We sell flying-camera kits from a catalogue to media colleges and small film studios. Their students (16 and over) need a small FPV quadcopter with fully caged 3-inch propellers, to film slowly indoors and close to people.

1. Volume: 500 a year.
2. Dry mass, ready to fly but without battery pack: 190 g.
3. Payload: 150 g, made up of the pilot's own four-cell pack (14.8 V, XT30 plug), its strap and a light action camera.
4. With that payload, hover for at least 3 minutes on a 650 mAh pack, and lift twice the loaded weight in short bursts.
5. Fit a case pocket of 240 x 210 x 40 mm, not counting the battery lead.
6. A 20 mm ball pressed on the cages anywhere with 10 N must not touch a blade.
7. A bump into a wall at 0.5 m/s and a flat landing at 10 g must leave no lasting bend.
8. A broken or filed frame must not shed sharp fibres. College benches have no dust extraction.
9. Accept catalogue spares: three-blade propellers with a 1.5 mm bore and two M2 screws 5 mm apart, a 19 mm micro camera with M2 side threads, and boards with M2 fixings on a 20 x 20 mm square.
10. The camera tilts by hand from level to at least 30 degrees up, stays there in flight, and gives way when knocked.
11. Students change a propeller with hex keys alone and disturb no wiring. No signal lead fits the wrong socket on the flight controller.
12. Dry use at 0 to 40 C, with live video at 200 m in line of sight.
13. Factory cost: at most 160 euros without the pack, with tooling spread over two years.

**Design reasoning**

**What the craft must bear**

I work with a likely dry mass of 225 g. With the 150 g payload that makes 375 g, or 3.7 N, so each rotor hovers at 0.92 N. A 10 g landing gives 37 N, and I let one arm take all of it. The same landing puts 15 N of payload on whatever carries the pack. The wall bump and the pressed ball fall on the cages.

**Four separate ducts, with the camera between the front pair**

One moulded guard for all four propellers would need a tool over 200 mm long for 500 shots a year, and one crack would scrap the whole guard. Four equal ducts need one small tool, which makes 2,000 walls a year. The cost aim decides for that.

Each duct is 92.5 mm across its skirt. The front rotors stand 125 mm apart and leave a 32.5 mm gap, which takes the 19 mm camera and its mounts. A camera wholly ahead of the ducts would add about 25 mm with its plug and make the craft 211 mm long, with its lens first into any wall. The rear rotors need no such gap and stand 106.5 mm apart. With 94 mm between front and rear pairs, the skirts on each side clear each other by about 2 mm. Without the battery lead, the whole measures 217.5 x 186.5 x 34.3 mm.

**A metal frame, and what it costs in mass**

Carbon laminate is the usual light choice, but it splinters, and its dust is what the colleges cannot handle. I take aluminium 7075-T6. Plates and lattices weigh about 82 g in it, and carbon at 1.6 instead of 2.8 g/cm3 would save some 35 g. That is nearly all of the mass overrun, and the buyer must judge it.

The main plate is 3 mm thick with arms 9.5 mm wide. The landing gives 37 N x 65 mm / 14.25 mm3 = 170 MPa, against a yield of about 500. At 2 mm the stress would be 380 MPa and the arm 3.4 times softer. Pockets 2 mm deep lighten the plate under the deck. It is routed, tumbled and anodised.

The deck and nose plate are 1 mm sheet, laser-cut. The deck spans 99.5 mm between its posts: 15 N x 99.5 / 4 over 4.2 mm3, at the strap slots, is 88 MPa.

**A mesh that stops a ball and lets air through**

Each cage is a 1 mm lattice below and above, four aluminium posts of 3.5 mm and a wall. The bars are 1.2 mm wide at a 15 mm pitch and leave openings of 13.8 mm. A 20 mm ball sinks about 3 mm below the top face and stays about 3 mm above the blades. At a 20 mm pitch it would sink 6.6 mm and touch them. A 10 mm pitch would cover 23% of the air's way instead of 15%.

The upper lattice is closed above each hub. Through a 13.6 mm eye a fingertip could brush the propeller screws, and the ball would reach 1.7 mm below the lattice and touch cap heads of 2 mm after 1.1 mm of give. The screws have button heads of 1.3 mm instead, which spin 3.5 mm below the closed centre; 2.5 mm of give leaves 1 mm, to be tested.

The wall is polypropylene, 0.7 mm thick, moulded with 0.6 degrees of draft. It guides air and keeps fingers out, while the posts carry the load. They stand just inside it and clear the blade tips by 3.1 mm.

For the bump I estimate a sideways stiffness of 40 N/mm: 0.5 m/s x sqrt(40,000 N/m x 0.375 kg) = 61 N, which moves the cage 1.5 mm. I expect yield above 80 N.

**Thrust, torque and current**

Each propeller sits directly on an outrunner with a bought 14 x 6 mm wound stator of 3600 rpm/V. I estimate 3.8 N at 38,000 rpm for 28 mN m, and the motor peaks at 30. A hover needs 28 x 0.92 / 3.8 = 6.8 mN m, under half of the rated 15. Two 2 x 5 x 2.5 mm bearings guide the shaft, and a clip under the lower one takes the thrust.

Ideal hover power is 8.5 W a rotor. At about a third overall efficiency, four rotors draw 104 W, or 7 A. Using 80% of a 650 mAh pack gives 4.5 minutes.

Four motors at peak would draw 45 A, but the XT30 plug bears 30 A in bursts and 15 A lasting. The firmware therefore holds the pack to 30 A, and to 15 A after 10 s. Thrust goes with power to the two-thirds, so a burst gives (30/7)^(2/3) = 2.6 times the loaded weight.

**Heat out of a closed stack**

The speed controller sits lowest, between the ducts, where little air reaches it. It may lose 7 W with all motors at peak. Two soft insulating pads of 15 x 8 mm lead this into the main plate, whose arms lie in the propellers' wash. The pads, 3.1 mm high, add 7 W x 4.3 K/W = 30 K, and I allow 3 K/W for the plate. In air at 40 C the board reaches about 90 C.

**A camera that gives way**

Two nylon cheeks, printed because neither hand would repay a mould at 500 a year, slide over the nose posts. Each camera screw is tight on a brass bush, and the bush's length sets how far a rubber washer is squeezed: from 1.5 to 1.2 mm. The two washers hold about 95 N mm, so the camera slips at 8 N on the lens, 12 mm from the pivot. Its own 6 g at 10 g of shock makes at most 7 N mm. Ribs on the cheeks stop it at 0 and 35 degrees.

**Leads and antennas**

The camera, transmitter, receiver and speed controller have sockets with three, four, five and eight ways on the flight controller, so no two leads can be swapped. A narrow plug can still be pushed into a wider socket. The motor leads run along the arms and under the duct walls. A tie under the deck takes a pull on the battery plug off the solder pads. Aluminium screens radio, so the video antenna sits behind the tail posts and the receiver's wire runs out under a rear cage.

**Building and mending it**

The motors are built first. Plates, lower lattices, motors and posts follow, then the boards with their soldered leads, while the sides are open. The duct walls drop over the posts, the camera and antenna slide down theirs, and the deck closes the stack with four screws. Propellers and upper lattices go on last. A propeller change therefore takes four lattice screws and two propeller screws, all with a 1.3 mm key.

The battery lead lies over the 14 mm gap between the rear cages. Its plug, 10.2 mm wide, stays 2.6 mm clear of the upper lattice on either side; over a cage, the lead would have to be bent aside for each propeller change.

**Against the brief**

- Volume: met by the chosen processes, with one mould.
- Dry mass: missed. Frame plates 44, cages 57, posts, screws and prints 35, motors with propellers 57, boards, antenna and plug 18 and camera 5 make 216 g. Leads and the small parts on the boards bring it to about 225, and closer lattices and a fuse will add to that. Will the buyer take the weighed mass for a fibre-free frame?
- Payload: met, 88 MPa in the deck at 10 g against a yield of about 500.
- Hover and burst lift: 4.5 minutes and 2.6 times by estimate, to be tested with the lattices on.
- Case pocket: met, 217.5 x 186.5 x 34.3 mm.
- Ball at 10 N: clear of the blades by about 3 mm unloaded. I expect 1.5 to 2.5 mm of give, to be tested. The walls stand 6.8 mm outside the blade tips, and their give under the ball must be measured too.
- Bump: to be tested. Flat landing: met by the arm, at 170 MPa.
- No fibres from the frame: met.
- Catalogue spares: met. The motors take a 1.5 mm bore and two M2 screws 5 mm apart, the cheeks a 19 mm camera, and the plates M2 boards on 20 x 20 mm. A propeller with a hub under 5 mm thick needs shorter screws.
- Camera tilt: range met, 0 to 35 degrees; grip to be tested.
- Propeller change: met at all four cages. The battery lead lies 2.6 mm clear of the rear ones, and no connection is undone.
- Sockets: missed in part. No two leads can be swapped, but a narrow plug enters a wider socket. Each socket needs a type that refuses the other plugs, to be chosen and tried.
- Temperature and video range: to be tested, the range with the battery lead in its place above the antenna.
- Cost: not shown. Parts, labour and tooling, the last spread over 1,000 craft, must be added up against the 160 euros before release. The single wall mould, laser-cut sheet and untooled prints serve it.

Weak spots remain. A finger thinner than 13.8 mm passes the mesh and can reach the blades. Both lattices need smaller openings, set with a test finger, at a cost in thrust and grams; the lower one must still let each motor's three leads through. A tilted landing on a cage can bend it at roughly 15 to 25 N, and 10 g gives 37 N. That stays open: a thicker lower lattice would stiffen the cage but add grams, so the buyer must say whether such landings count. There is no fuse or switch, and nothing guards against a battery plug soldered on the wrong way round. The red lead needs a fuse that bears the 30 A bursts but opens on a short or a reversed plug, to be chosen and tested.

The model that follows doesn't have the smaller openings, the fuse or the new sockets yet, and its release waits for them all:

1. Draw the smaller openings, the fuse and the sockets.
2. Weigh and cost a craft built with them, and ask the buyer about the mass and tilted landings.
3. Run every test named above on that craft, the fuse's last, as it may cost the boards.

design.py (build123d, millimetres) builds the pieces and their assembly, and ends with product, the parts list, where each made piece names the folder of its shop programs. Its other words: bodies: what moves as one, the first standing still; joins: how the copies of a body hold; joints: a tree, each at 0 in the pose drawn; holds_by: the pair that keeps a setting, or hand, or load; stops: copies that meet at the end of a range; cables: drawn only; order: each copy with the way it comes from, and how far; show: about six seconds of the product at work; in_place: wound, tied or threaded where it sits; yearly: how many are made in a year; spec: the ratings, loads, sizes and flows of such a product; drives: what moves each axis; tools: tool points with their payload; balances: it walks, flies, swims or balances. Part 1 of 2:

FILE: design.py
"""Caged 3-inch cinewhoop FPV quadcopter. The nose points to -x, and the craft's left is -y."""

from math import cos, radians, sin, sqrt, tan

from build123d import *


# Rotor axes
LENGTH, FRONT_SPAN, REAR_SPAN = 94, 125, 106.5
FRONT, REAR = (-LENGTH / 2, FRONT_SPAN / 2), (LENGTH / 2, REAR_SPAN / 2)
# name: axis, heading of the arm, hand (1 anticlockwise from above), heading of the first blade
ROTORS = {
    "front left": ((FRONT[0], -FRONT[1]), 225, -1, 14),
    "front right": (FRONT, 135, 1, 34),
    "rear right": (REAR, 45, -1, 302),
    "rear left": ((REAR[0], -REAR[1]), -45, 1, 232),
}

# Screws, all M2
M2, M2_PITCH, M2_CORE, M2_CLEAR = 2, 0.4, 1.6, 2.2
CAP_HEAD_D, CAP_HEAD_H, BUTTON_HEAD_D, BUTTON_HEAD_H, FLANGE_D, FLANGE_T = 3.8, 2, 3.5, 1.3, 4.4, 0.4
SHORT_SCREW, LONG_SCREW, CAMERA_SCREW, MOTOR_SCREW, PROP_SCREW, NOSE_SCREW, STACK_SCREW = 4, 8, 6, 6, 8, 14, 20
NUT_AF, NUT_H, LOCK_NUT_H = 4, 1.6, 2.2

# Plates and their levels
ARM_T, PLATE_T, CORNER_R = 3, 1, 0.8
POST_D, POST_L, POST_THREAD = 3.5, 25, 6
KNURL_D, KNURL_L = 3.4, 6  # both ends are turned down and knurled back up to size, for a grip while a screw is driven
NOSE_Z = CAP_HEAD_H
MAIN_Z = NOSE_Z + PLATE_T
MAIN_TOP = MAIN_Z + ARM_T
CAGE_Z = MAIN_TOP + PLATE_T
DECK_Z = MAIN_TOP + POST_L
NOSE_POST_L = DECK_Z - MAIN_Z
ARM_W = 9.5
STACK, STACK_X, NOSE_STACK_X = 20, 2, -30.5  # 20 x 20 board pattern
NOSE_POST, TAIL_POST = (-58, 13.5), (41.5, 4.25)
MOTOR_CIRCLE, MOTOR_SLOT_CIRCLE, CLIP_HOLE = 9, 12, 4.8  # motor foot, 4 x M2 on 9 to 12
WEB_W, WEB_REACH = 4.2, 9.5
POCKET_DEEP, POCKET_R = 2, 2.2
POCKETS = ([(-20.5, 7), (-42.4, 7)], [(-23.7, 11.2), (-37.3, 11.2)], [(37.5, 5.1), (17, 8.3)])
STRAP_SLOT, STRAP_XS, STRAP_Y = (14.5, 2), (-15.5, 10.5), 12.7
LEAD_SLOT, LEAD_SLOT_X = (11.5, 5.8), 32
DECK_HALF, DECK_HOLE_D, DECK_HOLE_X, DECK_MOUTH_R = 15, 6, -42.5, 10.3
SCALLOP_R, SCALLOP_DEEP, SCALLOP_PITCH, SCALLOPS, SCALLOP_X = 1.5, 0.3, 2.6, 15, -2

# Cage
CAGE_D, RIM_W, POST_CIRCLE, POST_BOSS_D = 91, 1.7, 86, 4.6
BAR_PITCH, BAR_W, BARS = 15, 1.2, 6
RIM_SLOT, RIM_SLOT_R, SLOT_FRAME = (7.5, 1.6), 43.2, 1
EDGE_BREAK = 0.2  # the upper lattice's edges are chamfered on both faces, and the other plates are tumbled; all are drawn square
WALL_T, WALL_DRAFT, WALL_H = 0.7, 0.6, POST_L - 0.1
SKIRT_H, SKIRT_PLAY, SKIRT_LEAD_IN = 0.8, 0.05, 0.3  # the wall's foot goes over the lower rim
TAB_H, TAB_PLAY = 0.8, 0.1  # four tabs stand in the upper rim's slots
PIP_D, PIP_R, NIP = 1.2, 44.7, 0.14  # a crush pip beside each tab stands above the posts, so the upper rim presses the wall on its seat
FRONT_EAR = (FRONT[0], FRONT[1] - POST_CIRCLE / 2)
REAR_EAR = (REAR[0], REAR[1] - POST_CIRCLE / 2)

# 1406 motor, heights from its foot
BELL_D, SEAT_Z = 18, 14.5
FOOT_D, FOOT_H, NOTCH_W, NOTCH_R = 16, 2.5, 6, 7
STATOR_D, STATOR_H, TEETH, POLES = 14, 6, 9, 12
STATOR_Z, STATOR_BORE, YOKE_D, TOOTH_W, SHOE_T, SLOT_MOUTH = 4.2, 6.4, 8, 1.3, 0.6, 1.1
COIL_W, COIL_OVER, COIL_FROM, COIL_TO = 2.9, 1.1, 4.2, 6.1
TUBE_D, TUBE_TOP, STEP_D, SHOULDER_BORE = STATOR_BORE - 0.04, 11.4, 6.9, 4.2
BEARING_BORE, BEARING_D, BEARING_W, RACE_D = 2, 5, 2.5, 3  # MR52ZZ bearing
BEARING_ZS = (0.1, TUBE_TOP - BEARING_W)
BEARING_SEAT = BEARING_D - 0.01
SHIM_D, SHIM_T = 2.9, 0.3  # picked from 0.2 to 0.4 to leave 0.1 of end float
COLLAR_D, COLLAR_T = 2.9, 0.5  # stops the shaft in the cap, and with the groove sets the end float
CLIP_GROOVE, CLIP_D, CLIP_T, GROOVE_W, CLIP_LAND = 1.5, 4, 0.4, 0.5, 0.8  # DIN 6799 1.5, slid on below the foot
GROOVE_Z = BEARING_ZS[0] - SHIM_T - GROOVE_W
SHAFT_D, SHAFT_FOOT, PILOT_D, PILOT_L = 2, GROOVE_Z - CLIP_LAND, 1.5, 4  # T-mount, 1.5 pilot
SHAFT_STEP, SHAFT_PRESS_D, JOURNAL_D, SPUD_D = SEAT_Z - 0.1, SHAFT_D + 0.02, SHAFT_D - 0.01, PILOT_D - 0.01
TAPER_D, TAPER_L = 1.75, 0.5  # leads the shaft into the cap at 15 degrees
AIR_GAP, MAGNET_W, GLUE_GAP = 0.2, 3.3, 0.03
COMB_H, COMB_D, COMB_GAP = 1, 16.3, MAGNET_W + 0.04  # teeth on the cap space the magnets
RING_BORE, RING_Z, RING_H = 16.4, 4.1, 7.4
CAP_Z, CAP_TOP, CAP_CEILING = RING_Z + RING_H, 12.9, TUBE_TOP + COLLAR_T
SPIGOT_D, SPIGOT_Z, SPIGOT_BORE, CAP_BORE = RING_BORE + 0.06, STATOR_Z + STATOR_H, 14.5, SHAFT_D
CAP_HUB_D, CAP_EDGE, VENTS, VENT_W, VENT_R, VENT_ARC = 9, 0.6, 6, 2.2, 5.9, 24
PROP_SCREW_SPAN = 5  # T-mount, 2 x M2
LEAD_IN = 0.2

# Propeller, heights from its seat
PROP_D, BLADES, HUB_D, HUB_H, HUB_DRAFT = 76, 3, 9.6, 5.7, 1
LEAD_R, TRAIL_R, CAMBER = 0.22, 0.15, 0.035
# share of the chord, of the camber and of the thickness
AEROFOIL = [(0.1, 0.44, 0.7), (0.3, 0.94, 1), (0.6, 0.89, 0.8), (0.85, 0.44, 0.36)]
# radius, leading edge, trailing edge, height of the leading edge, blade angle, thickness
BLADE = [
    (2.8, 3.2, -3.2, 4.5, 28, 2.6),
    (9, 3.7, -4.2, 5.1, 32, 1.5),
    (15, 4.2, -5.4, 5, 29, 1.2),
    (22, 4.2, -5.2, 4.7, 23, 1),
    (29, 3.8, -4.6, 4.2, 18, 0.85),
    (34, 3.3, -3.9, 3.9, 15.5, 0.7),
    (PROP_D / 2, 2, -2.9, 3.5, 14, 0.55),
]

# Camera, 19 mm micro size: x runs back along its axis from the pivot
PIVOT, TILT, TILT_MAX = (-65, 20.5), 25, 35
CAMERA_W, CASE_FRONT, CASE_BACK, CASE_NOTCH = 19, -2.2, 4.5, 3.6
LENS_D, LENS_FRONT, LENS_HEAD, BARREL_D, LOCK_D, LOCK_H, LOCK_RIBS = 11, -12, 4, 8, 9.8, 2.6, 20
SENSOR_X, SENSOR_T, CAMERA_THREAD, CAMERA_OUTLET = 5.8, 1.2, 4.7, (-3.5, 6)
CHEEK_Y, CHEEK_T, CHEEK_EDGE, SLEEVE_D, SLEEVE_LEAD_IN = CAMERA_W / 2 + 0.3, 3.2, 1.6, 6.2, 0.4
SLEEVE_BORE, STOP_RIB = POST_D + 0.1, 1.8  # a slip fit: the deck holds the cheeks down
BUSH_D, BUSH_L, BUSH_HOLE = 3, 3, 3.2  # each screw is tight on a bush, whose length sets the rubber washer's squeeze
WASHER_D, WASHER_T, WASHER_FITTED = 6, 1.5, 1.2  # about 95 N mm in all, or 8 N at the lens
PANEL, CHIP, CHIP_PITCH, CHIPS = (4.2, 11, 0.2), (0.6, 0.7, 1.2), 1.5, 8
CHEEK = [(-57.5, 9, 0), (-64, 11, 8), (-72, 16, 10), (-77.3, 23.5, 4), (-72, 29, 8), (-63, 30.5, 8), (-57.5, 30.5, 0)]

# Antenna and its holder
ANTENNA_Z, ANTENNA_D, ANTENNA_CAP_X, ANTENNA_END = 22, 15.6, 54.5, 66
HOLDER_H, HOLDER_SLEEVE_D, CONE_X, CONE_END, CONE_D = 11, 5.2, 44, 52.5, 11
HOLDER_BORE, HOLDER_SLIT, HOLDER_WEB = POST_D - 0.03, 0.7, 1.6  # each sleeve is slit into two springy jaws, and the holder slides at about 20 N
STEM_D, STEM_X, CUP_WALL, CUP_PLAY = 3, 34, 1.2, 0.2
TIE_W, TIE_T, TIE_HEAD, GRIP = 1.8, 0.9, 3.4, 0.03

# Boards
BOARD_T, BOARD_HOLE = 1.6, 3
GROMMET_D, GROMMET_LIP, SPACER_D, SPACER_H = 4.4, 1.5, 4, 3
GROMMET_H = BOARD_T + 2 * GROMMET_LIP
ESC_SIZE, ESC_R, ESC_TAB, ESC_TAB_HALF = (34, 33), 2.5, 24.5, 9.5
ESC_Z = MAIN_TOP + NUT_H + GROMMET_LIP
GAP_PAD, GAP_PAD_Y = (15, 8, ESC_Z - MAIN_TOP), 9.3  # 3 thick as sold: the transistors sink into it, and it wells up to the board between them
FC_SIZE, FC_R = (28, 28), 3
FC_Z = ESC_Z + GROMMET_H + SPACER_H
PHASE_XS, PHASE_Y, PHASE_HOLE = (2, 6, 14.25), 14.9, 1.25
BATTERY_PAD, BATTERY_HOLE = (21.8, 6.8), 2.5
CAPACITOR_D, CAPACITOR_H, CAPACITOR_X = 8, 11.5, 20.3
SH_DEEP, SH_HIGH, SH_PLUG_OUT = 4.25, 2.9, 1.6  # JST SH, 1.0 pitch
ESC_SOCKET_X, FC_SOCKET_X = -16.2, -13.2
CAMERA_SOCKET, VIDEO_SOCKET, RADIO_SOCKET = (-4, 10.5), (3.5, 10.5), (10.5, 0)
USB_X = -3  # in line with the gap between the left ducts, which leaves a Micro-B plug over 22 mm
VTX_SIZE, VTX_T, VTX_CAN = 26, 1, (18, 14, 2.8)
VTX_Z = MAIN_TOP + NUT_H + SPACER_H
UFL_D, UFL_H, UFL_BASE, UFL_BASE_T, UFL_SHELL, UFL_MATED, UFL_TAIL = 2, 1.25, 2.6, 0.35, 2.4, 2.5, 3.5  # U.FL coaxial connector
RECEIVER, RECEIVER_X, TAPE_T = (10, 10, 3), 31, 0.8  # in the tail pocket, so that the deck lifts off with no lead on it

# XT30 battery plug
PLUG_W, PLUG_T, PLUG_L, PLUG_MOUTH, PLUG_WALL, PIN_SPAN, PIN_D, PIN_TAIL = 10.2, 5.2, 13, 7, 0.6, 5, 2, 2.5
POWER_D, SHRINK_T, SHRINK_L = 2.8, 0.3, 4  # 16 AWG, the most that its cups take
TIE_DROP, TIE_LEAN = 1.15, 40
PLUG_AT, PLUG_WAY, PLUG_ACROSS = (54.5, 0, 38.5), (1, 0, 0.25), (0, 1, 0)  # over the gap between the rear cages

UP = (Align.CENTER, Align.CENTER, Align.MIN)
DOWN = (Align.CENTER, Align.CENTER, Align.MAX)
FLIP = Rot(180, 0, 0)


def rounded(corners):
    """A face through corners (x, y, radius)."""
    points, edges, ends = [Vector(x, y) for x, y, _ in corners], [], []
    for k, (point, (_, _, radius)) in enumerate(zip(points, corners)):
        back, on = (points[k - 1] - point).normalized(), (points[(k + 1) % len(points)] - point).normalized()
        run = radius / tan(radians(back.get_angle(on) / 2))
        ends.append((point + back * run, point + on * run))
        if radius:
            edges.append(Edge.make_three_point_arc(ends[k][0], point + (back + on).normalized() * (sqrt(run**2 + radius**2) - radius), ends[k][1]))
    edges += [Edge.make_line(ends[k - 1][1], ends[k][0]) for k in range(len(ends))]
    face = Face(Wire(edges))
    return face if face.normal_at().Z > 0 else -face


def both_sides(half):
    """The corners of a half outline, and their mirror image about the centre line."""
    return half + [(x, -y, r) for x, y, r in reversed(half) if y]


def pair(point):
    return [(point[0], -point[1]), point]


def turned(origin, heading, u, v):
    """The point u along a heading and v to its left."""
    c, s = cos(radians(heading)), sin(radians(heading))
    return origin[0] + u * c - v * s, origin[1] + u * s + v * c


def square(x):
    return [(x + a * STACK / 2, b * STACK / 2) for a in (-1, 1) for b in (-1, 1)]


def section(points):
    """A half section (radius, height) to revolve about z."""
    return Plane.XZ * Face(Wire.make_polygon(points))


def arm(axis, heading):
    """The corners of a lobed motor pad, anticlockwise."""
    side = [(-9.2, ARM_W / 2, 2.5), (-5.6, 8.7, 4), (0.8, 6.9, 5), (7.6, 7.6, 2.8)]
    corners = [(u, -v, r) for u, v, r in side] + [(6.4, 0, 6)] + side[::-1]
    return [(*turned(axis, heading, u, v), r) for u, v, r in corners]


def web_windows():
    """The four triangles of the X-shaped web under the video transmitter."""
    apex, x = WEB_W / sqrt(2), NOSE_STACK_X
    sides = [[(x, s * apex, 1), (x + WEB_REACH - apex, s * WEB_REACH, 1), (x - WEB_REACH + apex, s * WEB_REACH, 1)] for s in (-1, 1)]
    ends = [[(x + s * apex, 0, 1), (x + s * reach, reach - apex, 1), (x + s * reach, apex - reach, 1)] for s, reach in ((-1, 11), (1, 8.8))]
    return [rounded(corners) for corners in sides + ends]


def front_ear(radius=2.9):
    """The corners of the ear that carries a front cage's inner post, from its rear root to its front root."""
    return [(*turned(FRONT_EAR, 135, u, v), r) for u, v, r in ((-12.1, -radius, 1.5), (radius, -radius, radius - 0.1), (radius, radius, radius - 0.1), (-6.5, radius, 2))]


def pockets():
    return [rounded(both_sides([(x, y, POCKET_R) for x, y in half])) for half in POCKETS]


def make_main_plate():
    edge = ARM_W / sqrt(2)
    front_line, rear_line = FRONT[0] + FRONT[1], REAR[1] - REAR[0]
    waist = ((front_line - rear_line) / 2, (front_line + rear_line) / 2 + edge, 4)
    tail_ear = [(*turned(REAR_EAR, 45, u, v), r) for u, v, r in ((-6.5, -2.7, 1.5), (2.7, -2.7, 2.6), (2.7, 2.7, 2.6), (-8.2, 2.7, 2))]
    half = [
        *tail_ear, (26, 8.2, 35), (14.2, 14.2 + rear_line - edge, 1.8), *arm(REAR, 45), waist,
        *arm(FRONT, 135), (-8.2, 8.2 + front_line - edge, 2.8), (-13, 12, 8), (-18, 9.8, 1.2), (-20.5, 12.8, 2),
        *front_ear(), (-44, 8, 0),
    ]
    with BuildPart() as plate:
        with BuildSketch():
            add(rounded(both_sides(half)))
            add(web_windows(), mode=Mode.SUBTRACT)
            add(rounded(both_sides([(-9.3, 0, 2), (-15, 6.6, 2), (-18.5, 3.5, 1)])), mode=Mode.SUBTRACT)
            add(rounded(both_sides([(16, 0, CORNER_R), (7.7, 4.6, CORNER_R), (3.2, 0, CORNER_R)])), mode=Mode.SUBTRACT)
            add(rounded(both_sides([(31.3, 0.85, CORNER_R), (26, 1.8, 12), (19.4, 4.4, 1)])), mode=Mode.SUBTRACT)
            for axis, *_ in ROTORS.values():
                with Locations(axis):
                    Circle(CLIP_HOLE / 2, mode=Mode.SUBTRACT)
                    with PolarLocations((MOTOR_CIRCLE + MOTOR_SLOT_CIRCLE) / 4, 4):
                        SlotCenterToCenter((MOTOR_SLOT_CIRCLE - MOTOR_CIRCLE) / 2, M2_CLEAR, mode=Mode.SUBTRACT)
            with Locations(square(STACK_X), square(NOSE_STACK_X), pair(FRONT_EAR), pair(REAR_EAR), pair(TAIL_POST)):
                Circle(M2_CLEAR / 2, mode=Mode.SUBTRACT)
        extrude(amount=ARM_T)
        with BuildSketch(Plane.XY.offset(ARM_T)):
            add(pockets())
        extrude(amount=-POCKET_DEEP, mode=Mode.SUBTRACT)
    return plate.part


def make_nose_plate():
    fork = [(*turned(NOSE_POST, 140, u, v), r) for u, v, r in ((-8, -3, 20), (3, -3, 2.9), (3, 3, 2.9), (-1.5, 3, 1))]
    half = [(-17.3, 12.8, 2.8), *front_ear()[:3], (*front_ear()[3][:2], 2), (-43.2, 9, 1.2), *fork]
    with BuildPart() as plate:
        with BuildSketch():
            add(rounded(both_sides(half)))
            add(web_windows(), mode=Mode.SUBTRACT)
            with BuildSketch(mode=Mode.SUBTRACT) as window:
                with Locations((NOSE_POST[0] + 0.4, 0)):
                    Circle(DECK_MOUTH_R)
                with Locations((NOSE_POST[0] + 3, 0)):
                    Rectangle(2 * DECK_MOUTH_R, 2 * DECK_MOUTH_R, align=(Align.MIN, Align.CENTER), mode=Mode.INTERSECT)
                fillet(window.vertices().group_by(Axis.X)[0], CORNER_R)
            with Locations(square(NOSE_STACK_X), pair(FRONT_EAR), pair(NOSE_POST)):
                Circle(M2_CLEAR / 2, mode=Mode.SUBTRACT)
        extrude(amount=PLATE_T)
    return plate.part


def make_deck():
    tail, nose = TAIL_POST[0] + 2.8, NOSE_POST[0] - 3
    half = [
        (tail, TAIL_POST[1] + 2.6, 2.6), (31, 8.9, 40), (20.5, DECK_HALF, 3), (-28, DECK_HALF, 3), (-32, 17.9, 0.8),
        (-34.3, 17.4, 0.5), (-34.3, 13.8, CORNER_R), (-39, 13.8, CORNER_R), (-39, 16.8, 0.5),
        (-46, 16.3, 0.5), (-46, 13.8, CORNER_R), (-50.8, 13.8, CORNER_R), (-50.8, 16.3, 0.5),
        (nose, NOSE_POST[1] + 3.2, 3), (nose, DECK_MOUTH_R, 2.8), (NOSE_POST[0] + DECK_MOUTH_R - 0.1, DECK_MOUTH_R, DECK_MOUTH_R - 0.1),
    ]
    with BuildPart() as deck:
        with BuildSketch():
            add(rounded(both_sides(half)))
            with Locations(pair((SCALLOP_X, DECK_HALF + SCALLOP_R - SCALLOP_DEEP))), GridLocations(SCALLOP_PITCH, 0, SCALLOPS, 1):
                Circle(SCALLOP_R, mode=Mode.SUBTRACT)
            with Locations([place for x in STRAP_XS for place in pair((x, STRAP_Y))]):
                SlotOverall(*STRAP_SLOT, mode=Mode.SUBTRACT)
            with Locations((LEAD_SLOT_X, 0)):
                RectangleRounded(*LEAD_SLOT, 1, mode=Mode.SUBTRACT)
            with Locations((DECK_HOLE_X, 0)):
                Circle(DECK_HOLE_D / 2, mode=Mode.SUBTRACT)
            with Locations(pair(NOSE_POST), pair(TAIL_POST)):
                Circle(M2_CLEAR / 2, mode=Mode.SUBTRACT)
        extrude(amount=PLATE_T)
    return deck.part


def grid():
    """The rim and bars that both lattices share; the centre square is left whole."""
    post = POST_CIRCLE / 2 / sqrt(2)
    with BuildSketch() as windows:
        Circle(CAGE_D / 2 - RIM_W)
        with GridLocations(BAR_PITCH, 0, BARS, 1):
            Rectangle(BAR_W, CAGE_D, mode=Mode.SUBTRACT)
        with GridLocations(0, BAR_PITCH, 1, BARS):
            Rectangle(CAGE_D, BAR_W, mode=Mode.SUBTRACT)
        Rectangle(BAR_PITCH, BAR_PITCH, mode=Mode.SUBTRACT)
        with PolarLocations(POST_CIRCLE / 2, 4, 45):
            Circle(POST_BOSS_D / 2, mode=Mode.SUBTRACT)
            for heading in (135, 225):
                Rectangle(post - 1.5 * BAR_PITCH, BAR_W, heading, (Align.MIN, Align.CENTER), mode=Mode.SUBTRACT)
        with PolarLocations(RIM_SLOT_R, 4):
            SlotOverall(RIM_SLOT[0] + 2 * SLOT_FRAME, RIM_SLOT[1] + 2 * SLOT_FRAME, 90, mode=Mode.SUBTRACT)
    with BuildSketch() as bars:
        Circle(CAGE_D / 2)
        for window in windows.faces():
            add(Face(window.outer_wire().offset_2d(-CORNER_R).offset_2d(CORNER_R)), mode=Mode.SUBTRACT)
        with PolarLocations(RIM_SLOT_R, 4):
            SlotOverall(*RIM_SLOT, 90, mode=Mode.SUBTRACT)
        with PolarLocations(POST_CIRCLE / 2, 4, 45):
            Circle(M2_CLEAR / 2, mode=Mode.SUBTRACT)
    return bars.sketch


def wall_radii():
    """The wall's outer radius at its foot and at its top."""
    return CAGE_D / 2 + WALL_H * tan(radians(WALL_DRAFT)), CAGE_D / 2


def make_lower_lattice():
    """The motor's screws clamp it to the arm."""
    bars = grid()
    with BuildPart() as part:
        with BuildSketch():
            add(bars)
            Circle(CLIP_HOLE / 2, mode=Mode.SUBTRACT)
            with PolarLocations(MOTOR_CIRCLE / 2, 4, 45):
                Circle(M2_CLEAR / 2, mode=Mode.SUBTRACT)
        extrude(amount=PLATE_T)
    return part.part


def make_upper_lattice():
    """Its closed centre keeps fingertips and the ball off the propeller screws."""
    bars = grid()
    with BuildPart() as part:
        with BuildSketch():
            add(bars)
        extrude(amount=PLATE_T)
    return part.part


def wall_inside():
    """The wall's inner face from the skirt's mouth up, as (radius, height above the lower rim)."""
    foot, top = wall_radii()
    bore = CAGE_D / 2 + SKIRT_PLAY
    return [(bore + SKIRT_LEAD_IN, -SKIRT_H), (bore, SKIRT_LEAD_IN - SKIRT_H), (bore, 0), (foot - WALL_T, 0), (top - WALL_T, WALL_H)]


def make_duct_wall():
    foot, top = wall_radii()
    skirt = CAGE_D / 2 + SKIRT_PLAY + WALL_T
    tab = [size - 2 * TAB_PLAY for size in RIM_SLOT]
    with BuildPart() as wall:
        revolve(section([*wall_inside(), (top, WALL_H), (foot, SKIRT_H), (skirt, SKIRT_LEAD_IN), (skirt, -SKIRT_H)]), Axis.Z)
        with BuildSketch(Plane.XY.offset(WALL_H)):
            with PolarLocations(RIM_SLOT_R, 4):
                SlotOverall(*tab, 90)
                Rectangle(2 * RIM_W, tab[0], align=(Align.MIN, Align.CENTER))
            Circle(top - WALL_T / 2, mode=Mode.INTERSECT)
        extrude(amount=-WALL_T)
        with Locations((0, 0, WALL_H)), PolarLocations(PIP_R, 4):
            Cone(PIP_D / 2, 0, POST_L + NIP - WALL_H, align=UP)
        with BuildSketch(Plane.XY.offset(WALL_H)), PolarLocations(RIM_SLOT_R, 4):
            SlotOverall(*tab, 90)
        extrude(amount=POST_L + TAB_H - WALL_H)
        chamfer(wall.edges().group_by(Axis.Z)[-1], SKIRT_LEAD_IN)
    return wall.part


def post(length):
    end = [(M2_CORE / 2, POST_THREAD), (M2 / 2, POST_THREAD), (M2 / 2, 0), (KNURL_D / 2 - LEAD_IN, 0), (KNURL_D / 2, LEAD_IN), (KNURL_D / 2, KNURL_L), (POST_D / 2, KNURL_L + LEAD_IN)]
    with BuildPart() as pillar:
        revolve(section(end + [(r, length - z) for r, z in reversed(end)]), Axis.Z)
    return pillar.part


def make_post():
    return post(POST_L)


def make_nose_post():
    return post(NOSE_POST_L)


def make_motor_base():
    lower, upper = BEARING_ZS[0] + BEARING_W, BEARING_ZS[1]
    seat, tube, foot = BEARING_SEAT / 2, TUBE_D / 2, FOOT_D / 2
    with BuildPart() as base:
        revolve(section([
            (seat + LEAD_IN, 0), (foot - LEAD_IN, 0), (foot, LEAD_IN), (foot, FOOT_H - LEAD_IN), (foot - LEAD_IN, FOOT_H),
            (STEP_D / 2, FOOT_H), (STEP_D / 2, STATOR_Z), (tube, STATOR_Z), (tube, TUBE_TOP - LEAD_IN), (tube - LEAD_IN, TUBE_TOP),
            (seat + LEAD_IN, TUBE_TOP), (seat, TUBE_TOP - LEAD_IN), (seat, upper), (SHOULDER_BORE / 2, upper),
            (SHOULDER_BORE / 2, lower), (seat, lower), (seat, LEAD_IN),
        ]), Axis.Z)
        with BuildSketch():
            with PolarLocations(NOTCH_R, 4):  # ways for the leads and the cooling air
                SlotCenterPoint((1, 0), (0, 0), NOTCH_W)
            with PolarLocations(MOTOR_CIRCLE / 2, 4, 45):
                Circle(M2 / 2)
        extrude(amount=FOOT_H, mode=Mode.SUBTRACT)
    return base.part


def make_stator():
    with BuildPart() as core:
        with BuildSketch():
            Circle(STATOR_D / 2)
            Circle(STATOR_D / 2 - SHOE_T, mode=Mode.SUBTRACT)
            with PolarLocations(STATOR_D / 2, TEETH, 180 / TEETH):
                Rectangle(3 * SHOE_T, SLOT_MOUTH, mode=Mode.SUBTRACT)
            with PolarLocations(0, TEETH):
                Rectangle(STATOR_D / 2 - SHOE_T / 2, TOOTH_W, align=(Align.MIN, Align.CENTER))
            Circle(YOKE_D / 2)
            Circle(STATOR_BORE / 2, mode=Mode.SUBTRACT)
        extrude(amount=STATOR_H)
    return core.part


def make_winding():
    with BuildPart() as winding:
        for tooth in range(TEETH):
            with BuildSketch(Plane.YZ.rotated((0, 0, tooth * 360 / TEETH)).offset(COIL_FROM)), Locations((0, STATOR_H / 2)):
                RectangleRounded(COIL_W, STATOR_H + 2 * COIL_OVER, COIL_OVER)
                Rectangle(TOOTH_W, STATOR_H, mode=Mode.SUBTRACT)
            extrude(amount=COIL_TO - COIL_FROM)
        with BuildSketch(Plane.XY.offset(-COIL_OVER - 0.2)):  # the wires that link the coils
            Circle(COIL_TO - 0.3)
            Circle(COIL_FROM + 0.4, mode=Mode.SUBTRACT)
        extrude(amount=0.5)
    return winding.part


def ring(outside, bore, height):
    with BuildPart() as part:
        Cylinder(outside / 2, height, align=UP)
        Cylinder(bore / 2, height, align=UP, mode=Mode.SUBTRACT)
    return part.part


def make_bearing_outer_ring():
    return ring(BEARING_D, RACE_D + 0.2, BEARING_W)


def make_bearing_inner_ring():
    return ring(RACE_D, BEARING_BORE, BEARING_W)


def make_shim():
    return ring(SHIM_D, SHAFT_D + 0.05, SHIM_T)


def make_clip():
    with BuildPart() as clip:
        with BuildSketch():
            Circle(CLIP_D / 2)
            Circle(CLIP_GROOVE / 2, mode=Mode.SUBTRACT)
            Polygon((0, -0.62), (0.6, -0.62), (2, -1.1), (2, 1.1), (0.6, 0.62), (0, 0.62), align=None, mode=Mode.SUBTRACT)
        extrude(amount=CLIP_T)
    return clip.part


def make_shaft():
    r, pilot, groove, tip, step = JOURNAL_D / 2, SPUD_D / 2, CLIP_GROOVE / 2, SEAT_Z + PILOT_L, SHAFT_STEP
    collar, land = COLLAR_D / 2, SHAFT_PRESS_D / 2
    with BuildPart() as shaft:
        revolve(section([
            (0, SHAFT_FOOT), (r - LEAD_IN, SHAFT_FOOT), (r, SHAFT_FOOT + LEAD_IN), (r, GROOVE_Z), (groove, GROOVE_Z),
            (groove, GROOVE_Z + GROOVE_W), (r, GROOVE_Z + GROOVE_W), (r, TUBE_TOP), (collar, TUBE_TOP), (collar, CAP_CEILING),
            (land, CAP_CEILING), (land, step - TAPER_L), (TAPER_D / 2, step), (pilot, step), (pilot, tip - LEAD_IN), (pilot - LEAD_IN, tip), (0, tip),
        ]), Axis.Z)
    return shaft.part


def make_bell_cap():
    bore, spigot, comb, rim, hub, foot = CAP_BORE / 2, SPIGOT_D / 2, COMB_D / 2, BELL_D / 2, CAP_HUB_D / 2, SPIGOT_Z - COMB_H
    with BuildPart() as cap:
        revolve(section([
            (bore, CAP_CEILING + LEAD_IN), (bore + LEAD_IN, CAP_CEILING), (SPIGOT_BORE / 2, CAP_CEILING), (SPIGOT_BORE / 2, foot),
            (comb - LEAD_IN, foot), (comb, foot + LEAD_IN), (comb, SPIGOT_Z), (spigot, SPIGOT_Z + LEAD_IN),
            (spigot, CAP_Z), (rim, CAP_Z), (rim, CAP_TOP - CAP_EDGE), (rim - CAP_EDGE, CAP_TOP), (hub, CAP_TOP),
            (hub, SEAT_Z - LEAD_IN), (hub - LEAD_IN, SEAT_Z), (bore, SEAT_Z),
        ]), Axis.Z)
        with BuildSketch(Plane.XY.offset(CAP_CEILING)):
            for vent in range(VENTS):
                SlotArc(Edge.make_circle(VENT_R, start_angle=(vent + 0.5) * 360 / VENTS - VENT_ARC / 2, end_angle=(vent + 0.5) * 360 / VENTS + VENT_ARC / 2), VENT_W)
            with PolarLocations(PROP_SCREW_SPAN / 2, 2):
                Circle(M2 / 2)
        extrude(amount=SEAT_Z - CAP_CEILING, mode=Mode.SUBTRACT)
        with BuildSketch(Plane.XY.offset(foot)), PolarLocations(comb, POLES):
            Rectangle(COMB_GAP, COMB_GAP)
        extrude(amount=COMB_H, mode=Mode.SUBTRACT)
    return cap.part


def make_flux_ring():
    bore, rim = RING_BORE / 2, BELL_D / 2
    with BuildPart() as part:
        revolve(section([(bore, 0), (rim, 0), (rim, RING_H), (bore + LEAD_IN, RING_H), (bore, RING_H - LEAD_IN)]), Axis.Z)
    return part.part


def make_magnet():
    with BuildPart() as magnet:
        with BuildSketch():
            Circle(RING_BORE / 2 - GLUE_GAP)
            Circle(STATOR_D / 2 + AIR_GAP, mode=Mode.SUBTRACT)
            Rectangle(BELL_D, MAGNET_W, align=(Align.MIN, Align.CENTER), mode=Mode.INTERSECT)
        extrude(amount=STATOR_H)
    return magnet.part


def mean_line(row, hand):
    """The camber line at one blade station, from the centre of its round leading edge to that of its trailing edge."""
    radius, lead, trail, height, angle, _ = row
    first = Vector(radius, hand * (lead - LEAD_R), height)
    chord = Vector(0, -hand, -tan(radians(angle))) * (lead - trail - LEAD_R - TRAIL_R)
    up = chord.cross(Vector(hand, 0, 0))
    return [first, *(first + chord * along + up * CAMBER * rise for along, rise, _ in AEROFOIL), first + chord]


def aerofoil(row, hand):
    """A cambered section, thickest at a third of its chord."""
    line = mean_line(row, hand)
    ahead = (line[0] - line[-1]).normalized()
    up = Vector(hand, 0, 0).cross(ahead)
    edges = [LEAD_R + (TRAIL_R - LEAD_R) * along for along, _, _ in AEROFOIL]
    halves = [LEAD_R, *(edge + (row[-1] / 2 - edge) * share for edge, (_, _, share) in zip(edges, AEROFOIL)), TRAIL_R]
    back, face = ([point + up * side * half for point, half in zip(line, halves)] for side in (1, -1))
    stations = [0, *(along for along, _, _ in AEROFOIL), 1]
    return Wire([
        Edge.make_three_point_arc(face[0], line[0] + ahead * LEAD_R, back[0]), Edge.make_spline(back, parameters=stations),
        Edge.make_three_point_arc(back[-1], line[-1] - ahead * TRAIL_R, face[-1]), Edge.make_spline(face, parameters=stations),
    ])


def propeller(hand):
    blade = Solid.make_loft([aerofoil(row, hand) for row in BLADE])
    with BuildPart() as prop:
        with PolarLocations(0, BLADES):
            add(blade)
        Cone(HUB_D / 2, HUB_D / 2 - HUB_H * tan(radians(HUB_DRAFT)), HUB_H, align=UP)
        with BuildSketch():
            Circle(PILOT_D / 2)
            with PolarLocations(PROP_SCREW_SPAN / 2, 2, 90):
                Circle(M2_CLEAR / 2)
        extrude(amount=HUB_H, mode=Mode.SUBTRACT)
    return prop.part


def make_propeller_ccw():
    return propeller(1)


def make_propeller_cw():
    return propeller(-1)


def cheek(side):
    """side: -1 left, 1 right"""
    face = Plane.XZ.offset(-side * CHEEK_Y)
    x, y = NOSE_POST[0], side * NOSE_POST[1]
    back, rear, foot = PIVOT[0] + SENSOR_X + SENSOR_T, x + SLEEVE_D / 2, PIVOT[1] - CAMERA_W / 2
    knee = PIVOT[1] - (SENSOR_X + SENSOR_T) * tan(radians(TILT_MAX / 2))
    with BuildPart() as part:
        extrude(face * rounded(CHEEK), CHEEK_T, dir=(0, side, 0))
        fillet(part.faces().sort_by(Axis.Y)[0 if side < 0 else -1].edges().sort_by(Axis.X)[:-1], CHEEK_EDGE)
        with BuildSketch(Plane.XY.offset(MAIN_Z)):
            with Locations((x, y)):
                Circle(SLEEVE_D / 2)
            with Locations((x, (y + side * CHEEK_Y) / 2)):
                Rectangle(SLEEVE_D, NOSE_POST[1] - CHEEK_Y)
        extrude(amount=NOSE_POST_L)
        with BuildSketch(face):  # the camera's back meets this rib at both ends of its tilt
            Polygon((back, foot), (rear, foot), (rear, knee + (rear - back) / tan(radians(TILT_MAX))), (back, knee), align=None)
        extrude(amount=STOP_RIB, dir=(0, -side, 0))
        with Locations(Pos(x, y, MAIN_Z) * FLIP):
            CounterSinkHole(SLEEVE_BORE / 2, POST_D / 2 + SLEEVE_LEAD_IN, NOSE_POST_L, 90)
        with Locations(Plane((PIVOT[0], side * (CHEEK_Y + CHEEK_T), PIVOT[1]), z_dir=(0, side, 0))):
            CounterBoreHole(BUSH_HOLE / 2, FLANGE_D / 2 + 0.3, CHEEK_Y + CHEEK_T - CAMERA_W / 2 - BUSH_L, CHEEK_T)
        with Locations(Plane((PIVOT[0], side * CAMERA_W / 2, PIVOT[1]), z_dir=(0, side, 0))):
            Cylinder(WASHER_D / 2 + 0.4, WASHER_FITTED, align=UP, mode=Mode.SUBTRACT)
    return part.part


def make_left_cheek():
    return cheek(-1)


def make_right_cheek():
    return cheek(1)


def make_pivot_bush():
    return ring(BUSH_D, M2 + 0.1, BUSH_L)


def make_friction_washer():
    return ring(WASHER_D, BUSH_HOLE, WASHER_T)


def make_camera_case():
    half = CAMERA_W / 2
    with BuildPart() as case:
        with BuildSketch(Plane.YZ.offset(CASE_FRONT)):
            RectangleRounded(CAMERA_W, CAMERA_W, 1.5)
            with Locations((-half, half), (half, -half)):
                RectangleRounded(2 * CASE_NOTCH, 2 * CASE_NOTCH, 1.6, mode=Mode.SUBTRACT)
        extrude(amount=CASE_BACK - CASE_FRONT)
        chamfer(case.faces().sort_by(Axis.X)[0].edges(), 0.6)
        for side in (-1, 1):  # the panels for the maker's label
            with BuildSketch(Plane.XY.offset(side * half)), Locations(((CASE_FRONT + CASE_BACK + 0.6) / 2, side * (CASE_NOTCH - 1.5) / 2)):
                RectangleRounded(*PANEL[:2], 0.6)
            extrude(amount=-side * PANEL[2], mode=Mode.SUBTRACT)
        with BuildSketch(Plane.YZ.offset(CASE_FRONT)):
            Circle(LENS_D / 2)
        extrude(amount=-0.8)
        with BuildSketch(Plane.YZ.offset(CASE_BACK)), Locations((half - 2, half - 2), (2 - half, 2 - half)):
            Circle(1.4)
        extrude(amount=SENSOR_X - CASE_BACK)
        with BuildSketch(Plane.YZ.offset(CASE_BACK)):  # room for the sensor
            Rectangle(LENS_D, LENS_D)
        extrude(amount=-CASE_BACK + 1.5, mode=Mode.SUBTRACT)
        with Locations(Plane.YZ):
            Cylinder(BARREL_D / 2, 2 * CASE_BACK, mode=Mode.SUBTRACT)
        for side in (-1, 1):
            with Locations(Plane((0, side * half, 0), (1, 0, 0), (0, side, 0))):
                Cylinder(M2 / 2, CAMERA_THREAD, align=DOWN, mode=Mode.SUBTRACT)
    return case.part


def make_camera_lens():
    head, barrel, lock_x = LENS_D / 2, BARREL_D / 2, CASE_FRONT - 0.8
    with BuildPart() as lens:
        revolve(Face(Wire.make_polygon([
            (LENS_FRONT + 0.6, 0), (LENS_FRONT + 0.6, head - 1), (LENS_FRONT, head - 0.8), (LENS_FRONT, head - 0.3), (LENS_FRONT + 0.3, head),
            (LENS_FRONT + LENS_HEAD - 0.6, head), (LENS_FRONT + LENS_HEAD, barrel), (1, barrel), (1, 0),
        ])), Axis.X)
        with BuildSketch(Plane.YZ.offset(lock_x)):
            Circle(LOCK_D / 2)
            with PolarLocations(LOCK_D / 2, LOCK_RIBS):
                Rectangle(0.7, 0.6, mode=Mode.SUBTRACT)
        extrude(amount=-LOCK_H)
    return lens.part


def make_lens_glass():
    with BuildPart() as glass:
        with BuildSketch():
            with BuildLine():
                Polyline((0, 0), (0.6, 0), (0.6, LENS_D / 2 - 1.8))
                TangentArc((0, 0), (0.6, LENS_D / 2 - 1.8), tangent=(0, 1))
            make_face()
        revolve(axis=Axis.X)
    return glass.part


def make_camera_board():
    with BuildPart() as board:
        with BuildSketch(Plane.YZ.offset(SENSOR_X)):
            RectangleRounded(CAMERA_W - 0.6, CAMERA_W - 0.6, 1.5)
        extrude(amount=SENSOR_T)
        with Locations((SENSOR_X - 0.5, 0, 0)):  # image sensor
            Box(1, 7, 7)
        with Locations((SENSOR_X + SENSOR_T + 0.4, 1, -2.5)):  # video processor
            Box(0.8, 7, 7)
        for x, z in ((SENSOR_X - CHIP[0] / 2, CAMERA_W / 2 - 1.3), (SENSOR_X + SENSOR_T + CHIP[0] / 2, 1.8 - CAMERA_W / 2)):  # rows of small parts along its edges
            with Locations([(x, (k - (CHIPS - 1) / 2) * CHIP_PITCH, z) for k in range(CHIPS)]):
                Box(*CHIP)
    return board.part


def make_antenna_holder():
    front = TAIL_POST[0] - HOLDER_SLEEVE_D / 2
    with BuildPart() as holder:
        with BuildSketch(Plane.XY.offset(-HOLDER_H / 2)), Locations((TAIL_POST[0], 0)):
            SlotCenterToCenter(2 * TAIL_POST[1], HOLDER_SLEEVE_D, 90)
            with GridLocations(0, HOLDER_WEB + 2 * TAIL_POST[1], 1, 2):
                RectangleRounded(HOLDER_SLIT, 2 * TAIL_POST[1], 0.3, mode=Mode.SUBTRACT)
        extrude(amount=HOLDER_H)
        revolve(Face(Wire.make_polygon([(CONE_X, 0), (CONE_X, CONE_D / 2), (CONE_END, ANTENNA_D / 2), (ANTENNA_CAP_X, ANTENNA_D / 2), (ANTENNA_CAP_X, 0)])), Axis.X)
        revolve(Face(Wire.make_polygon([(front, 0), (front, STEM_D / 2 + CUP_PLAY), *antenna_neck(CUP_PLAY), (ANTENNA_CAP_X, 0)])), Axis.X, mode=Mode.SUBTRACT)
        with Locations([Pos(*p, -HOLDER_H / 2) * FLIP for p in pair(TAIL_POST)]):
            CounterSinkHole(HOLDER_BORE / 2, POST_D / 2 + SLEEVE_LEAD_IN, HOLDER_H, 90)
    return holder.part


def antenna_neck(play=0):
    """The taper from the antenna's stem to its cap, which the holder's cup takes."""
    neck = ANTENNA_D / 2 - CUP_WALL - CUP_PLAY + play
    return [(CONE_X + 2.5, STEM_D / 2 + play), (CONE_END, neck), (ANTENNA_CAP_X, neck)]


def make_antenna():
    with BuildPart() as antenna:
        revolve(Face(Wire.make_polygon([(STEM_X, 0), (STEM_X, STEM_D / 2), *antenna_neck(), (ANTENNA_CAP_X, ANTENNA_D / 2), (ANTENNA_END, ANTENNA_D / 2), (ANTENNA_END, 0)])), Axis.X)
        fillet(antenna.faces().sort_by(Axis.X)[-1].edges(), 1.2)
    return antenna.part


def make_cable_tie():
    """Drawn tight on the antenna's stem against the holder, so that the antenna can't back out."""
    with BuildPart() as tie:
        with Locations(Plane.YZ):
            Cylinder(STEM_D / 2 + TIE_T, TIE_W)
            with Locations((0, -(STEM_D + TIE_HEAD) / 2)):
                Box(TIE_HEAD, TIE_HEAD, TIE_HEAD)
            Cylinder((STEM_D - GRIP) / 2, TIE_HEAD, mode=Mode.SUBTRACT)
    return tie.part


def make_lead_tie():
    """Drawn tight on both battery leads under the deck's slot, so that a pull on the plug stays off the pads."""
    with BuildPart() as tie:
        with BuildSketch():
            SlotCenterToCenter(POWER_D, POWER_D + 2 * TIE_T, 90)
            SlotCenterToCenter(POWER_D, POWER_D, 90, mode=Mode.SUBTRACT)
        extrude(amount=-TIE_W)
        with Locations((-(POWER_D + TIE_HEAD) / 2, 0)):
            Box(TIE_HEAD, TIE_HEAD, TIE_HEAD - TIE_T, align=DOWN)
    return tie.part


def board(outline, thickness, hole):
    with BuildPart() as part:
        with BuildSketch():
            add(outline)
            with Locations(square(0)):
                Circle(hole / 2, mode=Mode.SUBTRACT)
        extrude(amount=thickness)
    return part.part


def make_speed_controller():
    x, y = ESC_SIZE[0] / 2, ESC_SIZE[1] / 2
    with BuildSketch() as outline:
        add(rounded(both_sides([(ESC_TAB, ESC_TAB_HALF, 1.5), (x, ESC_TAB_HALF, 1), (x, y, ESC_R), (-x, y, ESC_R)])))
        with Locations(pair(BATTERY_PAD)):
            Circle(BATTERY_HOLE / 2, mode=Mode.SUBTRACT)
        for phase_x in PHASE_XS:
            with GridLocations(2 * phase_x, 2 * PHASE_Y, 2, 2):
                Circle(PHASE_HOLE / 2, mode=Mode.SUBTRACT)
    return board(outline.sketch, BOARD_T, BOARD_HOLE)


def make_flight_controller():
    return board(RectangleRounded(*FC_SIZE, FC_R), BOARD_T, BOARD_HOLE)


def make_video_transmitter():
    return board(RectangleRounded(VTX_SIZE, VTX_SIZE, 2.5), VTX_T, M2_CLEAR)


def block(size, radius):
    with BuildPart() as part:
        with BuildSketch():
            RectangleRounded(*size[:2], radius)
        extrude(amount=size[2])
    return part.part


def make_transmitter_shield():
    return block(VTX_CAN, 1)


def make_receiver():
    return block(RECEIVER, 1.5)


def make_foam_tape():
    return block((RECEIVER[0] - 1, RECEIVER[1] - 1, TAPE_T), 0.5)


def make_thermal_pad():
    """Leads the heat of a row of transistors into the main plate, whose arms lie in the propellers' wash."""
    return block(GAP_PAD, 0.5)


def make_capacitor():
    with BuildPart() as can:
        Cylinder(CAPACITOR_D / 2, CAPACITOR_H, align=UP)
        fillet(can.faces().sort_by(Axis.Z)[-1].edges(), 0.5)
    return can.part


def keyed_nose(ways, crush=0):
    """The section in which a JST SH plug enters its socket one way only."""
    with BuildSketch() as nose:
        Rectangle(ways + 0.4, 2 + crush)
        with Locations((0, -0.5)):
            Rectangle(ways + 1, 0.6)
    return nose.sketch


def make_socket(ways):
    nose = keyed_nose(ways)
    with BuildPart() as socket:
        Box(ways + 2, SH_HIGH, SH_DEEP, align=UP)
        extrude(Pos(Z=1) * nose, SH_DEEP, mode=Mode.SUBTRACT)
    return socket.part


def make_plug(ways):
    nose = keyed_nose(ways, GRIP)
    with BuildPart() as plug:
        extrude(Pos(Z=1) * nose, SH_DEEP - 1)
        with Locations((0, 0, SH_DEEP)):
            Box(ways + 1, SH_HIGH - 0.3, SH_PLUG_OUT, align=UP)
    return plug.part


def make_antenna_socket():
    with BuildPart() as socket:
        Box(UFL_BASE, UFL_BASE, UFL_BASE_T, align=UP)
        Cylinder(UFL_D / 2, UFL_H, align=UP)
    return socket.part


def make_antenna_plug():
    with BuildPart() as plug:
        with Locations((0, 0, UFL_BASE_T)):
            Cylinder(UFL_SHELL / 2, UFL_MATED - UFL_BASE_T, align=UP)
            Cylinder((UFL_D - GRIP) / 2, UFL_H - UFL_BASE_T, align=UP, mode=Mode.SUBTRACT)
        with Locations((0, 0, UFL_H)):
            Box(UFL_TAIL, 1.6, UFL_MATED - UFL_H, align=(Align.MIN, Align.CENTER, Align.MIN))
    return plug.part


def make_battery_plug():
    """XT30: plus, with the red lead, is the pin at the square end (-x); minus, with the black one, the pin at the round end."""
    x, y = PLUG_W / 2, PLUG_T / 2
    outline = lambda less: rounded([(less - x, less - y, 0.4), (x - less, less - y, y - less - 0.1), (x - less, y - less, y - less - 0.1), (less - x, y - less, 0.4)])
    with BuildPart() as housing:
        extrude(outline(0), PLUG_L)
        extrude(Pos(Z=PLUG_L) * outline(PLUG_WALL), -PLUG_MOUTH, mode=Mode.SUBTRACT)
        with GridLocations(PIN_SPAN, 0, 2, 1):
            Cylinder(PIN_D / 2, PLUG_L, align=UP, mode=Mode.SUBTRACT)
        with Locations([(0, side * y, z) for side in (-1, 1) for z in (1.5, 3, 4.5)]):  # finger grips
            Box(PIN_SPAN, 0.6, 0.7, mode=Mode.SUBTRACT)
    return housing.part


def make_battery_pin():
    with BuildPart() as pin:
        Cylinder(PIN_D / 2, PLUG_L - 1.5, align=UP)
        fillet(pin.faces().sort_by(Axis.Z)[-1].edges(), 0.7)
        Cylinder(POWER_D / 2, PIN_TAIL, align=DOWN)
    return pin.part

def make_shrink_sleeve():
    return ring(POWER_D + 2 * SHRINK_T, POWER_D - GRIP, SHRINK_L)


def make_grommet():
    with BuildPart() as grommet:
        Cylinder(GROMMET_D / 2, GROMMET_H, align=UP)
        with Locations((0, 0, GROMMET_LIP)):
            Cylinder(GROMMET_D / 2, BOARD_T, align=UP, mode=Mode.SUBTRACT)
            Cylinder(BOARD_HOLE / 2, BOARD_T, align=UP)
        Cylinder(M2 / 2, GROMMET_H, align=UP, mode=Mode.SUBTRACT)
    return grommet.part


def make_spacer():
    return ring(SPACER_D, M2_CLEAR, SPACER_H)


def make_nut(height):
    with BuildPart() as nut:
        with BuildSketch():
            RegularPolygon(NUT_AF / 2, 6, major_radius=False)
        extrude(amount=NUT_H)
        Cylinder(NUT_AF / 2 - 0.1, height, align=UP)
        Cylinder(M2 / 2, height, align=UP, mode=Mode.SUBTRACT)
    return nut.part


def screw(length, head_d, head_h, crown, key):
    with BuildPart() as part:
        Cylinder(head_d / 2, head_h, align=UP)
        fillet(part.faces().sort_by(Axis.Z)[-1].edges(), crown)
        Cylinder(M2 / 2, length, align=DOWN)
        chamfer(part.faces().sort_by(Axis.Z)[0].edges(), 0.24)
        with BuildSketch(Plane.XY.offset(head_h)):
            RegularPolygon(key / 2, 6, major_radius=False)
        extrude(amount=-1, mode=Mode.SUBTRACT)
    return part.part


def make_cap_screw(length):
    return screw(length, CAP_HEAD_D, CAP_HEAD_H, 0.2, 1.5)


def make_plain_button_screw(length):
    return screw(length, BUTTON_HEAD_D, BUTTON_HEAD_H, BUTTON_HEAD_H - FLANGE_T, 1.3)


def make_button_screw(length):
    body = make_plain_button_screw(length)
    with BuildPart() as part:
        Cylinder(FLANGE_D / 2, FLANGE_T, align=UP)
        Cylinder(M2 / 2, FLANGE_T, align=UP, mode=Mode.SUBTRACT)
        add(body)
    return part.part


# Places
MOTORS = [Pos(*axis, CAGE_Z) * Rot(Z=heading) for axis, heading, _, _ in ROTORS.values()]
BELLS = [Pos(*axis, CAGE_Z) * Rot(Z=blade + 90) for axis, _, _, blade in ROTORS.values()]
PROPS = [bell * Pos(Z=SEAT_Z) * Rot(Z=-90) for bell in BELLS]
CAGE_POSTS = [turned(axis, heading, POST_CIRCLE / 2, 0) for axis, *_ in ROTORS.values() for heading in (0, 90, 180, 270)]
FRONT_EARS, REAR_EARS = pair(FRONT_EAR), pair(REAR_EAR)
FREE_POSTS = [p for p in CAGE_POSTS if abs(p[1]) > FRONT_EAR[1] + 1]
CAMERA = Pos(PIVOT[0], 0, PIVOT[1]) * Rot(Y=TILT)
ESC, FC = Pos(STACK_X, 0, ESC_Z), Pos(STACK_X, 0, FC_Z)
FORWARD = Location(Plane((0, 0, 0), (0, 1, 0), (-1, 0, 0)))
HARNESS_ENDS = [at * Pos(x + SH_DEEP, 0, BOARD_T + SH_HIGH / 2) * FORWARD for at, x in ((ESC, ESC_SOCKET_X), (FC, FC_SOCKET_X))]
CAMERA_ENDS = [FC * Pos(*CAMERA_SOCKET, BOARD_T), CAMERA * Location(Plane((SENSOR_X + SENSOR_T, *CAMERA_OUTLET), (0, 1, 0), (1, 0, 0)))]
VIDEO_END, RADIO_END = FC * Pos(*VIDEO_SOCKET, BOARD_T), FC * Pos(*RADIO_SOCKET, BOARD_T) * Rot(Z=-90)
PLUG = Location(Plane(PLUG_AT, Vector(PLUG_ACROSS) - Vector(PLUG_ACROSS).project_to_line(Vector(PLUG_WAY)), PLUG_WAY))
COAX_END = Pos(NOSE_STACK_X - 3, -STACK / 2, VTX_Z + VTX_T) * Rot(Z=45)
RECEIVER_Z = MAIN_TOP - POCKET_DEEP + TAPE_T
LEAD_TIE = Pos(LEAD_SLOT_X, 0, DECK_Z - TIE_DROP) * Rot(Y=TIE_LEAN)
PIVOTS = [CAMERA * Rot(X=-90 * side) * Pos(Z=CAMERA_W / 2) for side in (-1, 1)]

if __name__ == "__main__":
    lower_lattice, upper_lattice, duct_wall, pillar, nose_post = make_lower_lattice(), make_upper_lattice(), make_duct_wall(), make_post(), make_nose_post()
    motor_base, stator, winding, bell_cap, flux_ring = make_motor_base(), make_stator(), make_winding(), make_bell_cap(), make_flux_ring()
    shaft, magnet, shim, clip, outer_ring, inner_ring = make_shaft(), make_magnet(), make_shim(), make_clip(), make_bearing_outer_ring(), make_bearing_inner_ring()
    cw, ccw, grommet, spacer, nut, lock_nut = make_propeller_cw(), make_propeller_ccw(), make_grommet(), make_spacer(), make_nut(NUT_H), make_nut(LOCK_NUT_H)
    short_screw, long_screw, camera_screw = (make_button_screw(length) for length in (SHORT_SCREW, LONG_SCREW, CAMERA_SCREW))
    battery_pin, shrink_sleeve, pivot_bush, friction_washer = make_battery_pin(), make_shrink_sleeve(), make_pivot_bush(), make_friction_washer()
    motor_screw, nose_screw, stack_screw = (make_cap_screw(length) for length in (MOTOR_SCREW, NOSE_SCREW, STACK_SCREW))
    prop_screw = make_plain_button_screw(PROP_SCREW)
    thermal_pad = make_thermal_pad()
    sockets, plugs = ({ways: make(ways) for ways in (3, 4, 5, 6, 8)} for make in (make_socket, make_plug))
    assembly = Compound(children=[
        Pos(Z=MAIN_Z) * make_main_plate(),  # Main plate-1
        Pos(Z=NOSE_Z) * make_nose_plate(),  # Nose plate-1
        Pos(Z=DECK_Z) * make_deck(),  # Deck-1
        *[at * Pos(Z=-PLATE_T) * lower_lattice for at in MOTORS],  # Lower lattice
        *[at * Pos(Z=POST_L) * upper_lattice for at in MOTORS],  # Upper lattice
        *[at * duct_wall for at in MOTORS],  # Duct wall
        *[Pos(*p, CAGE_Z) * pillar for p in CAGE_POSTS],  # Post
        *[Pos(*p, MAIN_TOP) * pillar for p in pair(TAIL_POST)],  # Post
        *[Pos(*p, MAIN_Z) * nose_post for p in pair(NOSE_POST)],  # Nose post
        *[at * motor_base for at in MOTORS],  # Motor base
        *[at * Pos(Z=STATOR_Z) * stator for at in MOTORS],  # Stator
        *[at * Pos(Z=STATOR_Z) * winding for at in MOTORS],  # Winding
        *[at * Pos(Z=z) * outer_ring for at in MOTORS for z in BEARING_ZS],  # Bearing outer ring
        *[at * Pos(Z=z) * inner_ring for at in BELLS for z in BEARING_ZS],  # Bearing inner ring
        *[at * shaft for at in BELLS],  # Motor shaft
        *[at * bell_cap for at in BELLS],  # Bell cap
        *[at * Pos(Z=RING_Z) * flux_ring for at in BELLS],  # Flux ring
        *[at * Pos(Z=STATOR_Z) * Rot(Z=pole * 360 / POLES) * magnet for at in BELLS for pole in range(POLES)],  # Rotor magnet
        *[at * Pos(Z=BEARING_ZS[0] - SHIM_T) * shim for at in BELLS],  # Shim
        *[at * Pos(Z=GROOVE_Z + 0.05) * clip for at in BELLS],  # E-clip
        PROPS[0] * cw,  # Clear propeller CW-1
        PROPS[1] * ccw,  # Clear propeller CCW-1
        PROPS[2] * cw,  # Blue propeller CW-1
        PROPS[3] * ccw,  # Blue propeller CCW-1
        *[at * Pos(side * PROP_SCREW_SPAN / 2, 0, SEAT_Z + HUB_H) * prop_screw for at in BELLS for side in (-1, 1)],  # Propeller screw
        *[at * Rot(Z=45 + 90 * k) * Pos(MOTOR_CIRCLE / 2, 0, MAIN_Z - CAGE_Z) * FLIP * motor_screw for at in MOTORS for k in range(4)],  # Motor screw
        *[Pos(*p, CAGE_Z + POST_L + PLATE_T) * short_screw for p in CAGE_POSTS],  # Short screw
        *[Pos(*p, MAIN_TOP) * FLIP * short_screw for p in FREE_POSTS],  # Short screw
        *[Pos(*p, DECK_Z + PLATE_T) * short_screw for p in pair(NOSE_POST) + pair(TAIL_POST)],  # Short screw
        *[Pos(*p, NOSE_Z) * FLIP * short_screw for p in pair(NOSE_POST)],  # Short screw
        *[at * Pos(Z=BUSH_L) * camera_screw for at in PIVOTS],  # Camera screw
        *[at * pivot_bush for at in PIVOTS],  # Pivot bush
        *[at * Pos(Z=WASHER_FITTED - WASHER_T) * friction_washer for at in PIVOTS],  # Friction washer
        *[Pos(*p, NOSE_Z) * FLIP * long_screw for p in FRONT_EARS],  # Long screw
        *[Pos(*p, MAIN_Z) * FLIP * long_screw for p in REAR_EARS + pair(TAIL_POST)],  # Long screw
        *[Pos(*p, NOSE_Z) * FLIP * nose_screw for p in square(NOSE_STACK_X)],  # Nose screw
        *[Pos(*p, MAIN_Z) * FLIP * stack_screw for p in square(STACK_X)],  # Stack screw
        *[Pos(*p, MAIN_TOP) * nut for p in square(NOSE_STACK_X) + square(STACK_X)],  # Nut
        *[Pos(*p, MAIN_TOP + NUT_H) * spacer for p in square(NOSE_STACK_X)],  # Spacer
        *[Pos(*p, ESC_Z + BOARD_T + GROMMET_LIP) * spacer for p in square(STACK_X)],  # Spacer
        *[Pos(*p, z - GROMMET_LIP) * grommet for z in (ESC_Z, FC_Z) for p in square(STACK_X)],  # Grommet
        *[Pos(*p, VTX_Z + VTX_T) * lock_nut for p in square(NOSE_STACK_X)],  # Lock nut
        *[Pos(*p, FC_Z + BOARD_T + GROMMET_LIP) * lock_nut for p in square(STACK_X)],  # Lock nut
        *[Pos(*p, MAIN_TOP) * thermal_pad for p in pair((STACK_X, GAP_PAD_Y))],  # Thermal pad
        ESC * make_speed_controller(),  # Speed controller-1
        ESC * Pos(CAPACITOR_X, 0, BOARD_T) * make_capacitor(),  # Capacitor-1
        FC * make_flight_controller(),  # Flight controller-1
        *[at * sockets[8] for at in HARNESS_ENDS],  # Harness socket
        *[at * plugs[8] for at in HARNESS_ENDS],  # Harness plug
        VIDEO_END * sockets[4],  # Four-way socket-1
        VIDEO_END * plugs[4],  # Four-way plug-1
        RADIO_END * sockets[5],  # Five-way socket-1
        RADIO_END * plugs[5],  # Five-way plug-1
        CAMERA_ENDS[0] * sockets[3],  # Three-way socket-1
        CAMERA_ENDS[0] * plugs[3],  # Three-way plug-1
        CAMERA_ENDS[1] * sockets[6],  # Camera socket-1
        CAMERA_ENDS[1] * plugs[6],  # Camera plug-1
        Pos(NOSE_STACK_X, 0, VTX_Z) * make_video_transmitter(),  # Video transmitter-1
        Pos(NOSE_STACK_X, 0, VTX_Z - VTX_CAN[2]) * make_transmitter_shield(),  # Transmitter shield-1
        COAX_END * make_antenna_socket(),  # Antenna socket-1
        COAX_END * make_antenna_plug(),  # Antenna plug-1
        Pos(RECEIVER_X, 0, RECEIVER_Z) * make_receiver(),  # Receiver-1
        Pos(RECEIVER_X, 0, RECEIVER_Z - TAPE_T) * make_foam_tape(),  # Foam tape-1
        make_left_cheek(),  # Left cheek-1
        make_right_cheek(),  # Right cheek-1
        CAMERA * make_camera_case(),  # Camera case-1
        CAMERA * make_camera_lens(),  # Camera lens-1
        CAMERA * Pos(X=LENS_FRONT) * make_lens_glass(),  # Lens glass-1
        CAMERA * make_camera_board(),  # Camera board-1
        Pos(Z=ANTENNA_Z) * make_antenna_holder(),  # Antenna holder-1
        Pos(Z=ANTENNA_Z) * make_antenna(),  # Antenna-1
        Pos(TAIL_POST[0] - (HOLDER_SLEEVE_D + TIE_HEAD) / 2, 0, ANTENNA_Z) * make_cable_tie(),  # Cable tie-1
        PLUG * make_battery_plug(),  # Battery plug-1
        *[PLUG * Pos(X=side * PIN_SPAN / 2) * battery_pin for side in (-1, 1)],  # Battery pin
        *[PLUG * Pos(side * PIN_SPAN / 2, 0, -SHRINK_L) * shrink_sleeve for side in (-1, 1)],  # Shrink sleeve
        LEAD_TIE * make_lead_tie(),  # Lead tie-1
    ])


def copies(name, first, last=None):
    return [f"{name}-{k}" for k in range(first, (last or first) + 1)]
